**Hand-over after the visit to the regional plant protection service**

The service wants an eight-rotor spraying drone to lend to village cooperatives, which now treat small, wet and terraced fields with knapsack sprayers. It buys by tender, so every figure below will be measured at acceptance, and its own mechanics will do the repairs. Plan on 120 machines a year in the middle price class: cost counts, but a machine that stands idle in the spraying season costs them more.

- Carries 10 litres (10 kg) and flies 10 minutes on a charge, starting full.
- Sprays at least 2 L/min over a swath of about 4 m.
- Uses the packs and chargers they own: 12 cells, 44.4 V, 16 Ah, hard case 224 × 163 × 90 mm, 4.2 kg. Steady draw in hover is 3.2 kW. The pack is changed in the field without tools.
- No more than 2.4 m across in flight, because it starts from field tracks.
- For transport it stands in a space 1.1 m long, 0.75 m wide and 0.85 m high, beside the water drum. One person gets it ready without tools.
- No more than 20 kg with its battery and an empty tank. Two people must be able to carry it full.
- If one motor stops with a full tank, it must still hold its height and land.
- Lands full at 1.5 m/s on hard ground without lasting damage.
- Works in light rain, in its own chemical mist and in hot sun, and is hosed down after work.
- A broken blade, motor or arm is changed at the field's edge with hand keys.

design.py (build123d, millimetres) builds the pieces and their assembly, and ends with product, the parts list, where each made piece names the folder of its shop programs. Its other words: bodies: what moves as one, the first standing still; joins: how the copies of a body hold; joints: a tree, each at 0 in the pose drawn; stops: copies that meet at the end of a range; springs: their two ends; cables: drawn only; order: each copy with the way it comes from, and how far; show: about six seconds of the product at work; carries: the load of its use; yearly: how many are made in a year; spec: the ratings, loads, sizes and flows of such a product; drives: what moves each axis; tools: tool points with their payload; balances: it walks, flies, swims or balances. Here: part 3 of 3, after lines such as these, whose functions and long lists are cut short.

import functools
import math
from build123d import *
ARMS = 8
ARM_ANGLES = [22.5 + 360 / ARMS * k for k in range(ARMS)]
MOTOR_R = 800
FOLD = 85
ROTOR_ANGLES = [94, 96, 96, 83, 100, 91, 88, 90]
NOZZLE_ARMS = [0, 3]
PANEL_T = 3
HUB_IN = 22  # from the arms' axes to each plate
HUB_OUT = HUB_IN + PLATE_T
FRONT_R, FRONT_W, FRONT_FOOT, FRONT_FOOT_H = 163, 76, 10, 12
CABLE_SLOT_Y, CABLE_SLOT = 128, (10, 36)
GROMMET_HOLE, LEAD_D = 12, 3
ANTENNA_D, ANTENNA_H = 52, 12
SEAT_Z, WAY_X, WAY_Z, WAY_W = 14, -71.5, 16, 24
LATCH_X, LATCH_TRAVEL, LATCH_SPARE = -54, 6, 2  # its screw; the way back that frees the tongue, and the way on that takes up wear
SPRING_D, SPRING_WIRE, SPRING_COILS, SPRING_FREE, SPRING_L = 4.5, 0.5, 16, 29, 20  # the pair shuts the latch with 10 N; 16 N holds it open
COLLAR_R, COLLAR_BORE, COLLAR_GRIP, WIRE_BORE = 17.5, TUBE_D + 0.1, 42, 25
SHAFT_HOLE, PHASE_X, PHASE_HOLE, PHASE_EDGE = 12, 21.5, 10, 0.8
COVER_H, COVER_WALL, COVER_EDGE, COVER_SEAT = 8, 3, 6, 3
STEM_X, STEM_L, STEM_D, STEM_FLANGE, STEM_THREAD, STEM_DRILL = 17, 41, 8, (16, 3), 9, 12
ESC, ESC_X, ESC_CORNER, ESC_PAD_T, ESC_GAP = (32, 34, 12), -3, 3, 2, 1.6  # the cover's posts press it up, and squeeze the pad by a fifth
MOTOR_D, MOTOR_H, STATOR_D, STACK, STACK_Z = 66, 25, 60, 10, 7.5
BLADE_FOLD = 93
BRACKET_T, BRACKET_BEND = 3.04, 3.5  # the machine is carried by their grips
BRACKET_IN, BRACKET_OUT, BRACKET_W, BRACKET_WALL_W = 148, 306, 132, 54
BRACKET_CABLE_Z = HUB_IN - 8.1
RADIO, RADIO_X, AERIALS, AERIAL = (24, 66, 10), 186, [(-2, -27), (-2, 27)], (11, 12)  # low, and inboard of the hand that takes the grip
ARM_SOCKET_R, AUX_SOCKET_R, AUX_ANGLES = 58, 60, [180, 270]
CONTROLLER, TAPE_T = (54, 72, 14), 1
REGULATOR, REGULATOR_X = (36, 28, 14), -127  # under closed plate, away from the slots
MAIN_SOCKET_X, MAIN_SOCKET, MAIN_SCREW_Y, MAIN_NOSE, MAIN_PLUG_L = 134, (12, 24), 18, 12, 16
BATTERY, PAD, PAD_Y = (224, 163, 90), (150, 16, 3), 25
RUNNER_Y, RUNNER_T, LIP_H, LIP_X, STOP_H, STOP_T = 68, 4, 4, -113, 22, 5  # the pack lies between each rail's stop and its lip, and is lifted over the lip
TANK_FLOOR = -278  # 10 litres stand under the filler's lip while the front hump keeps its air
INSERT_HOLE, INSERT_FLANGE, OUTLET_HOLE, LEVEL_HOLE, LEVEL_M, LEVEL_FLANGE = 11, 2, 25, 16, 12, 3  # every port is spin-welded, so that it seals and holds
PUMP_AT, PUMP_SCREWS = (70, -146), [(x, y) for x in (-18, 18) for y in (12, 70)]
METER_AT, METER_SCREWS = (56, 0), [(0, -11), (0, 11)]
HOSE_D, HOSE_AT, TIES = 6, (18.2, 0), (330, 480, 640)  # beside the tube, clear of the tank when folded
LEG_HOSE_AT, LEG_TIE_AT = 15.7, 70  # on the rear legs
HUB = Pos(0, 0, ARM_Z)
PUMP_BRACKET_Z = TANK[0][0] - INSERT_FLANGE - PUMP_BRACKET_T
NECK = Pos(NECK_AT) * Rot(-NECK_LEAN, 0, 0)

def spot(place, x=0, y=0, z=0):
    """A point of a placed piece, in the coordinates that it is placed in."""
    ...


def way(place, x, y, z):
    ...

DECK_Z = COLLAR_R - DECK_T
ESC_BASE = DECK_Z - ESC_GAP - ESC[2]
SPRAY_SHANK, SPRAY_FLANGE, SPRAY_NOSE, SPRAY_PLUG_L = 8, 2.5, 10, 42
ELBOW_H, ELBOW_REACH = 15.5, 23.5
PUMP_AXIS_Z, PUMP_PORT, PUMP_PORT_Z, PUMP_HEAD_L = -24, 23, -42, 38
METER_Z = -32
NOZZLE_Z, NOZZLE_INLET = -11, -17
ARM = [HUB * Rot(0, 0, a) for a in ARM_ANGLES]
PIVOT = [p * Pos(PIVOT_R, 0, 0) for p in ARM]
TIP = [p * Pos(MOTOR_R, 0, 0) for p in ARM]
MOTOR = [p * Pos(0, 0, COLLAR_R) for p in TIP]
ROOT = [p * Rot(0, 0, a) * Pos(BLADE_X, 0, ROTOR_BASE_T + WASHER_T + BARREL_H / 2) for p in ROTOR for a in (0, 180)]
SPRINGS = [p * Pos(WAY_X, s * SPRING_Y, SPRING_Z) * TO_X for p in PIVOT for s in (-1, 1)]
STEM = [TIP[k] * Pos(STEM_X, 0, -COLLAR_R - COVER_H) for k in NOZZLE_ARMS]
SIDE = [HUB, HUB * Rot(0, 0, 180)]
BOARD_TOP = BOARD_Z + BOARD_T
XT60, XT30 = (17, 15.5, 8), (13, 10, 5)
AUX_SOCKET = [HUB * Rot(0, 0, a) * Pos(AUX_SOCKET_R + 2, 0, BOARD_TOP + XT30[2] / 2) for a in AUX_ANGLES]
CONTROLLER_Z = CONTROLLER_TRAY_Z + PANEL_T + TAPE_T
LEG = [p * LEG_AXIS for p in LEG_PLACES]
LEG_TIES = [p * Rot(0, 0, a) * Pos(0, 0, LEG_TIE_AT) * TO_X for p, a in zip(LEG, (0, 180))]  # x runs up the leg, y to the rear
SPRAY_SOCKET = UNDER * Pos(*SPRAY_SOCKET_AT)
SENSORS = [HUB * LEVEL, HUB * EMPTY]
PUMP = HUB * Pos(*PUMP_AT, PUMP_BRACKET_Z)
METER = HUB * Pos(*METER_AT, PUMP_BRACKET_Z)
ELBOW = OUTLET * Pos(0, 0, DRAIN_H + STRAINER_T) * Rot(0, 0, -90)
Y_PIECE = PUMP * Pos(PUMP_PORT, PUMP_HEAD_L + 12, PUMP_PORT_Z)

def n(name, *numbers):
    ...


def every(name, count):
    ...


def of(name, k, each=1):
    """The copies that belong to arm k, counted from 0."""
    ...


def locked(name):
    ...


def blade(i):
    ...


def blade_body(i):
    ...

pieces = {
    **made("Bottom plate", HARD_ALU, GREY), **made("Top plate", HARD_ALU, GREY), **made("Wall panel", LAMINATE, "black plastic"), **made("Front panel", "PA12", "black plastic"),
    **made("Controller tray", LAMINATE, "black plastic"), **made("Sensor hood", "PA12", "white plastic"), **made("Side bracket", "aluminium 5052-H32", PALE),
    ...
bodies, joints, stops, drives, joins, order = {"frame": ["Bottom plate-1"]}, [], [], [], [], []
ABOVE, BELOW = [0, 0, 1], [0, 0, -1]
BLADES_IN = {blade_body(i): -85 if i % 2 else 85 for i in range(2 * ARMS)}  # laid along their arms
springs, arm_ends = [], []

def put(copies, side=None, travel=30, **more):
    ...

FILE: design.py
for k in range(ARMS):
    i, inward, outward, across, far = k + 1, way(ARM[k], -1, 0, 0), way(ARM[k], 1, 0, 0), way(ARM[k], 0, 1, 0), way(ARM[k], 0, -1, 0)
    still = [*of("Motor base", k), *of("Motor stator", k), *of("Motor winding", k), *of("Motor bearing", k, 2)]
    turning = [*of("Motor bell", k), *of("Motor magnets", k)]
    clamps, locators = of(locked("Clamp screw"), k, 4), of(locked("Locating screw"), k, 2)
    arm = [copy for name in ("Knuckle", "Wire guard", "Arm tube", "Motor mount", "Thermal pad", "Speed controller", "Mount cover") for copy in of(name, k)]
    bodies[f"arm {i}"] = arm + still + clamps + locators + of("Friction bush", k, 2) + of(locked("Motor screw"), k, 4) + of(locked("Cover screw"), k, 2)
    bodies[f"rotor {i}"] = turning + of("Rotor hub", k) + of("Rotor cap", k) + of(locked("Rotor screw"), k, 2) + of(locked("Pivot screw"), k, 2) + of("Pivot washer", k, 4) + of("Blade damper", k, 2)
    bodies[f"latch {i}"] = of("Latch", k)
    # The latch holds the arm open. The bushes' friction lets it sink gently and keeps it folded. The blades are laid in first, to pass the legs.
    joints += [
        {"name": f"latch {i}", "type": "slide", "on": "frame", "moves": f"latch {i}", "at": spot(PIVOT[k], LATCH_X, 0, WAY_Z), "axis": outward, "range": [-LATCH_TRAVEL, 0]},
        {"name": f"fold {i}", "type": "hinge", "on": "frame", "moves": f"arm {i}", "at": spot(PIVOT[k]), "axis": across, "range": [0, FOLD], "holds_by": [f"Latch-{i}", f"Knuckle-{i}"],
         "after": {f"latch {i}": -LATCH_TRAVEL, f"rotor {i}": 90 - ROTOR_ANGLES[k], **{blade_body(j): BLADES_IN[blade_body(j)] for j in (2 * k, 2 * k + 1)}}},
        {"name": f"rotor {i}", "type": "hinge", "on": f"arm {i}", "moves": f"rotor {i}", "at": spot(MOTOR[k]), "axis": ABOVE}]
    stops += [{"joint": f"fold {i}", "at": at, "between": [f"Knuckle-{i}", f"Fork-{i}"]} for at in (0, FOLD)]
    stops += [{"joint": f"latch {i}", "at": at, "between": [f"Latch-{i}", other]} for at, other in ((-LATCH_TRAVEL, f"{locked('Latch screw')}-{i}"), (0, f"Knuckle-{i}"))]
    springs += [{"copy": f"Latch spring-{j + 1}", "from": ["frame", spot(SPRINGS[j])], "to": [f"latch {i}", spot(SPRINGS[j], z=SPRING_L)]} for j in (2 * k, 2 * k + 1)]
    drives += [{"joint": f"rotor {i}", "by": [f"Motor stator-{i}", f"Motor bell-{i}"], "rated": 1.2, "peak": 2, "speed": 5300 * 6}]
    for j in (2 * k, 2 * k + 1):
        bodies[blade_body(j)] = [blade(j)]
        joints += [{"name": blade_body(j), "type": "hinge", "on": f"rotor {i}", "moves": blade_body(j), "at": spot(ROOT[j]), "axis": ABOVE, "range": [-BLADE_FOLD, BLADE_FOLD],
                    "holds_by": [f"Pivot washer-{2 * j + 2}", blade(j)]}]
        stops += [{"joint": blade_body(j), "at": s * BLADE_FOLD, "between": [blade(j), f"Rotor hub-{i}"]} for s in (-1, 1)]
    # "glue" is the pad's adhesive side; "press" on a plug is the grip of its sprung contacts
    joins += [[f"Knuckle-{i}", f"Arm tube-{i}", "clamp"], [f"Motor mount-{i}", f"Arm tube-{i}", "clamp"], *[[copy, f"Knuckle-{i}", "press"] for copy in of("Friction bush", k, 2)],
              [f"Speed controller-{i}", f"Thermal pad-{i}", "glue"], [f"Arm socket-{i}", "Distribution board-1", "solder"], [f"Arm plug-{i}", f"Arm socket-{i}", "press"]]
    stem_steps, nozzle_steps = [], []
    if k in NOZZLE_ARMS:
        j = NOZZLE_ARMS.index(k)
        bodies[f"arm {i}"] += of("Nozzle stem", j) + of(locked("Stem screw"), j) + of("Spray nozzle", j) + of("Hose tie", j, len(TIES))
        joins += [[copy, f"Arm tube-{i}", "tie"] for copy in of("Hose tie", j, len(TIES))]
        stem_steps = [put(of("Nozzle stem", j), BELOW), put(of(locked("Stem screw"), j), ABOVE)]
        nozzle_steps = [put(of("Spray nozzle", j), BELOW), put(of("Hose tie", j, len(TIES)), in_place="tied")]
    order += [
        {"group": f"latch {i}", "steps": [put(of("Latch", k)), put(of("Latch spring", k, 2), inward, 15)]},
        {"group": f"arm {i}", "steps": [
            put(of("Knuckle", k)), *[put(copy, side, 10) for copy, side in zip(of("Friction bush", k, 2), (far, across))], put(of("Wire guard", k), outward, 60), put(of("Arm tube", k), outward, 50),
            put(locators[:1], across), put(clamps[:2], across), put(of("Fork", k), path=[[12 * v for v in inward], [0, 0, 60]]), *[put(copy, across, 10) for copy in of("Shim ring", k) + of("Disc spring", k, 2)],
            put(of("Fold pin", k), across, 60), put(of(locked("Pin screw"), k), far), put(f"@latch {i}", ABOVE), put(of(locked("Latch screw"), k), ABOVE)]},
        {"group": f"motor {i}", "steps": [put(of("Motor mount", k)), put(still + turning, ABOVE), put(of(locked("Motor screw"), k, 4), BELOW, 45)]},
        {"group": f"cover {i}", "steps": [put(of("Mount cover", k)), *stem_steps, put(of("Speed controller", k), ABOVE), put(of("Thermal pad", k), ABOVE)]}]
    arm_ends += [put(f"@motor {i}", outward, 50), put(locators[1:], across), put(clamps[2:], across), put(f"@cover {i}", BELOW, 45), put(of(locked("Cover screw"), k, 2), BELOW), *nozzle_steps]

RAILS = ["Rear battery rail-1", "Front battery rail-1"]
bodies["pump rotor"] = ["Pump rotor-1"]
joints += [{"name": "pump", "type": "hinge", "on": "frame", "moves": "pump rotor", "at": spot(PUMP, 0, 46, PUMP_AXIS_Z), "axis": [0, 1, 0]}]
drives += [{"joint": "pump", "by": ["Pump body-1", "Pump rotor-1"], "rated": 0.1, "peak": 0.2, "speed": 3000 * 6}]

# "glue" is adhesive tape, "weld" a spin weld, "tie" on the battery a buckled strap, and "press" a plug's sprung contacts or a push-in fitting's collet
joins += [["Damping tape-1", "Controller tray-1", "glue"], ["Flight controller-1", "Damping tape-1", "glue"], ["Regulator-1", "Bottom plate-1", "glue"], ["Satellite antenna-1", "Top plate-1", "glue"],
          ["Data radio-1", "Side bracket-1", "glue"], ["Control receiver-1", "Side bracket-2", "glue"], ["Battery socket-1", "Distribution board-1", "solder"], ["Battery plug-1", "Battery socket-1", "snap"],
          ["Range finder-1", "Front panel-1", "glue"], ["Tank outlet-1", "Tank-1", "weld"], ["Filler neck-1", "Tank-1", "weld"], ["Y piece-1", "Pump body-1", "press"],
          ["Battery strap-1", "Battery-1", "tie"], *[["Battery strap-1", copy, "tie"] for copy in RAILS],
          ["Slot grommet-1", "Top plate-1", "snap"], ["Blind grommet-1", "Top plate-1", "snap"],
          *[[copy, "Tank-1", "weld"] for copy in every("Tank insert", 7) + every("Sensor port", 2)], *[[f"Foot-{i}", f"Leg-{i}", "press"] for i in (1, 2, 3, 4)],
          *[join for i in (1, 2) for join in ([f"Aux socket-{i}", "Distribution board-1", "solder"], [f"Aux plug-{i}", f"Aux socket-{i}", "press"], [f"Battery pad-{i}", "Bottom plate-1", "glue"],
                                              [f"Leg tie-{i}", f"Leg-{i}", "tie"])]]
order += [
    {"group": "board", "steps": [put("Distribution board-1"), put(every("Arm socket", ARMS) + every("Aux socket", 2), ABOVE), put("Battery socket-1", BELOW)]},
    {"group": "front", "steps": [put("Front panel-1"), put("Range finder-1", [0, -1, 0]), put("Sensor hood-1", [0, -1, 0]), put(every("Hood screw", 2), [0, 1, 0])]},
    {"group": "top", "steps": [put("Top plate-1"), put(["Slot grommet-1", "Blind grommet-1", "Satellite antenna-1"], ABOVE, 12)]},
    *[{"group": f"side {j + 1}", "steps": [
        put(of("Side bracket", j)), put(of("Wall grommet", j), ABOVE), put(["Data radio-1", "Control receiver-1"][j], ABOVE, 70), put(of("Radio antenna", j, 2), ABOVE), put(of("Grip", j) + of("Guard rail", j), ABOVE),
        put(of(locked("Grip screw"), 2 * j, 2), way(p, 0, -1, 0)), put(of(locked("Grip screw"), 2 * j + 1, 2), way(p, 0, 1, 0))]} for j, p in enumerate(SIDE)],
    # The leg lines up its own two blocks; the cross bolts are drawn tight last, when both blocks are screwed down.
    *[{"group": f"leg {j + 1}", "steps": [
        put(of("Leg", j)), put(of("Leg block", j + 4), way(p, 0, 0, -1), 150), put(of("Leg block", j), way(p, 0, 0, -1), 40), put(of("Foot", j), way(p, 0, 0, 1), 35),
        put(n("Leg bolt", j + 1, j + 5), way(p, 0, 1, 0), 42), put(n("Leg nut", j + 1, j + 5), way(p, 0, -1, 0), 10)]} for j, p in enumerate(LEG)],
    {"group": "pump", "steps": [put("Pump bracket-1"), put(["Pump body-1", "Pump rotor-1"], BELOW), put("Flow meter-1", BELOW), put(every(locked("Pump screw"), 6), ABOVE), put("Y piece-1", [0, 1, 0], 12)]},
    {"group": "tray", "steps": [put("Battery tray-1"), put(RAILS, ABOVE), put(every("Rail screw", 4), BELOW)]},
    {"group": "tank", "steps": [
        put("Tank-1"), put(n("Tank insert", 1, 2, 3, 4), ABOVE), put(n("Tank insert", 5, 6, 7) + ["Tank outlet-1"], BELOW, 40), put("Strainer-1", BELOW, 40), put("Outlet elbow-1", BELOW),
        *[put(of(name, j), way(p, 0, 0, 1)) for j, p in enumerate(SENSORS) for name in ("Sensor port", "Level sensor")],
        put("Filler neck-1", way(NECK, 0, 0, 1)), put("Tank cap-1", way(NECK, 0, 0, 1)), put("@pump", BELOW, 60), put(n(locked("Tank screw"), 5, 6, 7), BELOW, 60), put("@tray", ABOVE, 130), put(n(locked("Tank screw"), 1, 2, 3, 4), ABOVE)]},
    put("Bottom plate-1"), put(every("Battery pad", 2) + ["Spray socket-1"], BELOW), put(every("Board standoff", 4) + ["Socket nut-1", "Regulator-1"], ABOVE), put(every(locked("Board screw"), 4), BELOW),
    put("@board", ABOVE), put(every(locked("Socket screw"), 2), BELOW), put(every("Tray standoff", 4), ABOVE), put("Controller tray-1", ABOVE),
    put(every(locked("Controller tray screw"), 4) + ["Damping tape-1"], ABOVE), put("Flight controller-1", ABOVE),
    put("@side 1", ABOVE, 70), put("@side 2", ABOVE, 70), put(every("Bracket bolt", 4), BELOW), put(every("Bracket nut", 4), ABOVE, 60),
    *[put(of("Aux plug", j), way(p, 1, 0, 0), 10) for j, p in enumerate(AUX_SOCKET)],
    *[step for k in range(ARMS) for step in (put(of("Arm plug", k), way(ARM[k], 1, 0, 0), 10), put(f"@arm {k + 1}", ABOVE, 140), put(of(locked("Bottom screw"), k, 4), BELOW))],
    *[step for j in range(4) for step in (put(f"@leg {j + 1}", BELOW), put(of(locked("Block screw"), j, 2), ABOVE))],
    put(every("Wall panel", 5), ABOVE, 60), put("@front", ABOVE, 60), put(every("Front screw", 2), BELOW), put("@top", ABOVE, 60), put(every(locked("Top screw"), 4 * ARMS), ABOVE),
    put("@tank", BELOW, 120), put(of(locked("Block screw"), 1, 8), BELOW), put("Spray plug-1", BELOW, 10), *arm_ends,
    put("Battery-1", path=[[0, 0, LIP_H + 0.2], [-280, 0, 0]]), put(["Battery strap-1"] + every("Leg tie", 2), in_place="tied"), put("Battery plug-1", BELOW, 15),
    put(every("Rotor hub", ARMS), ABOVE), put(n("Pivot washer", *range(1, 4 * ARMS, 2)), ABOVE), put([blade(i) for i in range(2 * ARMS)], ABOVE), put(n("Pivot washer", *range(2, 4 * ARMS + 1, 2)), ABOVE),
    put(every("Blade damper", 2 * ARMS), ABOVE), put(every("Rotor cap", ARMS), ABOVE), put(every(locked("Rotor screw"), 2 * ARMS) + every(locked("Pivot screw"), 2 * ARMS), ABOVE),
]


def lead(d, finish, *legs):
    """A cable through legs (body, place, points); each point is x, y, z and the way that the cable runs there."""
    return {"d": d, "finish": finish, "through": [[body, spot(place, *p[:3]), way(place, *Vector(p[3:]).normalized())] for body, place, points in legs for p in points]}


# Rails
#   44.4 V, 72 A in hover with a full tank, 150 A peak: battery with its protection board -> two 8 AWG leads, side by side -> anti-spark plug (the isolator) -> socket on the distribution board
#     -> 8 XT60 sockets -> two 14 AWG leads in each arm (9 A in hover; the controller limits them to 19 A) -> 40 A speed controller -> three phase leads (32 A at most) -> motor
#     -> 3 A fuse, front XT30 socket -> spray socket and plug (3 A a contact) -> pump cable (1 A) -> pump with its own driver
#     -> 5 A fuse, left XT30 socket -> regulator
#   5 V, 2 A: regulator -> flight controller -> satellite antenna, range finder, control receiver, data radio
#     -> spray socket and plug -> pump cable -> the pump's sensor ports -> flow meter, two level sensors
# Signals: flight controller -> a twisted pair in each arm -> speed controller; the pump's speed input and the three sensors' signals share the pump cable
# The motors' supply has no main fuse, which would drop the aircraft. Each arm must still get its own: a speed controller can't limit a short in the leads before it, and the battery's board would cut off all eight.
# Each arm's leads unplug at its speed controller, and the tank's at the spray socket, so that arm, motor, pump and tank come off with the hub shut.
# The motors have no brakes or encoders. The stop button is on the transmitter: it disarms the speed controllers and the pump.
RED, JET, WHITE, HOSE = "red rubber", "black rubber", "white rubber", "clear"
PLUG_Z, PORT_Z, ESC_Z = BOARD_TOP + XT60[2] / 2, CONTROLLER_Z + 5, ESC_BASE + ESC[2] / 2
ESC_IN, ESC_OUT = MOTOR_R + ESC_X - ESC[0] / 2, ESC_X + ESC[0] / 2
FX, FY = CONTROLLER[0] / 2, CONTROLLER[1] / 2
cables = []
for k in range(ARMS):
    body, a = f"arm {k + 1}", math.radians(ARM_ANGLES[k])
    edge = min(FX / abs(math.cos(a)), FY / abs(math.sin(a)))
    for d, colour, y, start, z in ((3.4, RED, 3.6, (ARM_SOCKET_R + XT60[0] + 9, 3.6, PLUG_Z), -2), (3.4, JET, -3.6, (ARM_SOCKET_R + XT60[0] + 9, -3.6, PLUG_Z), -2), (1.8, WHITE, 0, (edge, 0, PORT_Z), 1)):
        cables += [lead(d, colour, ("frame", ARM[k], [(*start, 1, 0, 0)]), ("frame", PIVOT[k], [(-50, y, -3, 1, 0, 0), (-19, y, -1, 1, 0, 0), (-8, y, -4, 1, 0, -0.7)]),
                        (body, PIVOT[k], [(33, y, 0, 1, 0, 0)]), (body, ARM[k], [(MOTOR_R - 90, y, z, 1, 0, 0), (ESC_IN, y, ESC_Z + z, 1, 0, 0)]))]
    for y in (-2.6, 0, 2.6):
        cables += [lead(2.2, JET, (body, TIP[k], [(ESC_OUT, y, ESC_Z - 4, 1, 0, 0), (PHASE_X, y, DECK_Z, 0, 0, 1), (PHASE_X + 0.5, y, COLLAR_R + STACK_Z - 2, 0, 0, 1)]))]
PLUG_X, PLUG_LEAD_Z, LOOP_R = MAIN_SOCKET_X + MAIN_SOCKET[0] / 2, -HUB_IN - MAIN_NOSE - MAIN_PLUG_L / 2, 24
for y, colour in ((-3.1, JET), (3.1, RED)):  # a slack loop, so that the plug can be pulled and the pack never hangs on it
    cables += [lead(6, colour, ("frame", HUB, [(BATTERY[0] / 2, y, PLUG_LEAD_Z - 2 * LOOP_R, 1, 0, 0), (PLUG_X, y, PLUG_LEAD_Z - 2 * LOOP_R, 1, 0, 0), (PLUG_X + LOOP_R, y, PLUG_LEAD_Z - LOOP_R, 0, 0, 1),
                                               (PLUG_X, y, PLUG_LEAD_Z, -1, 0, 0)]))]
AUX_END, AUX_Z, REGULATOR_IN = AUX_SOCKET_R + 2 + XT30[0] + 7, BOARD_TOP + XT30[2] / 2, REGULATOR_X + REGULATOR[0] / 2
PUMP_SIDE, PUMP_LEAD_Z = PUMP_AT[0] - 26, PUMP_BRACKET_Z - 10
cables += [
    lead(4, JET, ("frame", HUB, [(-AUX_END, 0, AUX_Z, -1, 0, 0), (REGULATOR_IN, 0, -14, -1, 0, 0)])),
    lead(LEAD_D, JET, ("frame", HUB, [(REGULATOR_IN, 7, -11, 1, 0, 0), (-FX - 22, 7, PORT_Z, 1, 0, 0), (-FX, 7, PORT_Z, 1, 0, 0)])),
    lead(LEAD_D, JET, ("frame", HUB, [(0, -ANTENNA_D / 2, HUB_OUT + 3, 0, -1, 0), (0, -88, HUB_OUT + 3, 0, -1, 0), (0, 11 - CABLE_SLOT_Y, HUB_OUT + 12, 0, -1, 0), (0, -CABLE_SLOT_Y, HUB_OUT + 1, 0, 0, -1),
                                      (0, 14 - CABLE_SLOT_Y, HUB_OUT - 15, 0, 1, 0), (0, -FY, PORT_Z + 4, 0, 1, 0)])),
    lead(LEAD_D, JET, ("frame", HUB, [(0, -FRONT_R - PANEL_T, 0, 0, 1, 0), (0, -150, 0, 0, 1, 0), (6, -115, -3, 0, 1, 0), (6, -FY, PORT_Z, 0, 1, 0)])),
    *[lead(LEAD_D, JET, ("frame", p, [(FX, 0, PORT_Z + 4, 1, 0, 0), (100, 0, 15, 1, 0, 0), (BRACKET_IN - 7, 0, BRACKET_CABLE_Z, 1, 0, 0), (BRACKET_IN + 12, 0, BRACKET_CABLE_Z, 1, 0, 0),
                                      (RADIO_X - 6, 0, BRACKET_T - HUB_IN + RADIO[2], 0, 0, -1)])) for p in SIDE],
    lead(4, JET, ("frame", HUB, [(0, -AUX_END, AUX_Z, 0, -1, 0), (-7, -122, 1, -0.35, -1, 0.1)]), ("frame", SPRAY_SOCKET, [(2, 1, SPRAY_SHANK, 0, 0, -1)])),
    lead(LEAD_D, WHITE, ("frame", HUB, [(-7, -FY, PORT_Z, 0, -1, 0), (-8, -100, 6, 0, -1, 0), (-14, -130, 3, -0.3, -1, -0.3)]), ("frame", SPRAY_SOCKET, [(-2, -1, SPRAY_SHANK, 0, 0, -1)])),
    lead(6, JET, ("frame", SPRAY_SOCKET, [(0, 0, -SPRAY_PLUG_L, 0, 0, -1)]),
         ("frame", HUB, [(-11, -153, -165, 0.15, 0, -1), (8, -153, -235, 0.35, 0.1, -1), (PUMP_SIDE, -134, PUMP_LEAD_Z, 1, 0, 0)])),
    *[lead(2, WHITE, ("frame", HUB, [(PUMP_SIDE, y, PUMP_LEAD_Z, -1, 0, 0), *points]), end) for y, points, end in (
        (-118, [(20, -100, TANK_FLOOR - 9, -1, 0.8, 0.1), (-20, -90, TANK_FLOOR - 5, -1, 0, 0), (-41, -108, TANK_FLOOR - 2, 0, -1, 0.3), (-41, -135, -256, 0, -1, 1), (-41, -166, -224, 0, 0, 1)],
         ("frame", SENSORS[0], [(0, 0, LEVEL_FLANGE + 11, 0, 0, -1)])),
        (-115, [(20, -92, TANK_FLOOR - 16, -1, 1, -0.1), (-42, -48, TANK_FLOOR - 25, -1, 1, 0)], ("frame", SENSORS[1], [(0, 0, LEVEL_FLANGE + 11, 0, 0, -1)])),
        (-112, [(32, -100, TANK_FLOOR - 16, 0, 1, -0.1), (28, -14, TANK_FLOOR - 20, 0, 1, 0)], ("frame", METER, [(-16, 0, -15, 1, 0, 0)])))],
    lead(8, HOSE, ("frame", ELBOW, [(ELBOW_REACH, 0, ELBOW_H, 1, 0, 0)]), ("frame", HUB, [(METER_AT[0] / 2, 57, TANK_FLOOR - 45, 1, 0, 0.2)]), ("frame", METER, [(0, 28, METER_Z, 0, -1, 0)])),
    lead(8, HOSE, ("frame", METER, [(0, -28, METER_Z, 0, -1, 0)]), ("frame", PUMP, [(-PUMP_PORT, PUMP_HEAD_L + 12, PUMP_PORT_Z, 0, -1, 0)])),
]
for k, s, at_leg, under in zip(NOZZLE_ARMS, (1, -1), LEG_TIES, ([(95, 40, TANK_FLOOR - 36, 0, 1, 0.1)], [(88, 40, TANK_FLOOR - 52, -0.2, 1, 0), (-20, 100, TANK_FLOOR - 23, -1, 0.3, 0.2)])):
    y, z = s * HOSE_AT[0], HOSE_AT[1]
    cables += [lead(HOSE_D, HOSE, ("frame", Y_PIECE, [(0, 22, 5.5 * s, 0, 1, 0)]), ("frame", HUB, [*under, (s * 105, 152, -250, s * 0.4, 0.3, 1)]),
                    ("frame", at_leg, [(-60, LEG_HOSE_AT + 14, 0, 1, -0.1, 0), (0, LEG_HOSE_AT, 0, 1, 0, 0)]), ("frame", HUB, [(s * 182, 165, -37, s, -0.5, -0.5)]),
                    (f"arm {k + 1}", ARM[k], [(300, s * 25, -6, 1, -0.25 * s, 0.2), *[(r, y, z, 1, 0, 0) for r in TIES], (700, y, z - 18, 1, 0, -0.6),
                                              (MOTOR_R + STEM_X + NOZZLE_INLET, 0, -COLLAR_R - COVER_H - STEM_L + NOZZLE_Z, 1, 0, 0)]))]

product = {
    "name": "Octocopter agricultural spraying drone",
    "yearly": 120,
    "pieces": pieces, "bodies": bodies, "joins": joins, "joints": joints, "stops": stops, "springs": springs, "drives": drives, "cables": cables, "order": order,
    "tools": [{"on": "Tank-1", "at": spot(HUB, z=-190), "payload_kg": 10}],  # the liquid, as one mass at its middle
    "balances": True,  # it flies
    "carries": [{"on": ["Tank-1"], "newtons": 100}],
    "spec": {"grams": 15400, "volts": 44.4, "watts": 3200, "run_hours": 0.17, "use": "aircraft, outdoor, wet", "rpm": 4100,
             "loads": [{"on": "Motor mount-1", "newtons": 60, "way": ABOVE, "at": spot(MOTOR[0])}],  # a rotor's full thrust on a fresh battery
             "flows": [{"of": "water", "bar": 4, "in": spot(ELBOW, z=2), "out": spot(p, z=-STEM_L - 34), "bore": 1} for p in STEM]},
    "show": [
        {"move": {**{f"rotor {k + 1}": (1 if k % 2 else -1) * (1440 + (ROTOR_ANGLES[k] - 90) * (-1 if k % 2 else 1)) for k in range(ARMS)}, "pump": 1440}, "seconds": 3.5, "steady": True},
        {"move": {**BLADES_IN, **{f"latch {k + 1}": -LATCH_TRAVEL for k in range(ARMS)}}, "seconds": 1},
        {"move": {f"fold {k + 1}": FOLD for k in range(ARMS)}, "seconds": 1.5},
        {"move": {f"latch {k + 1}": 0 for k in range(ARMS)}, "seconds": 0.3}],
}
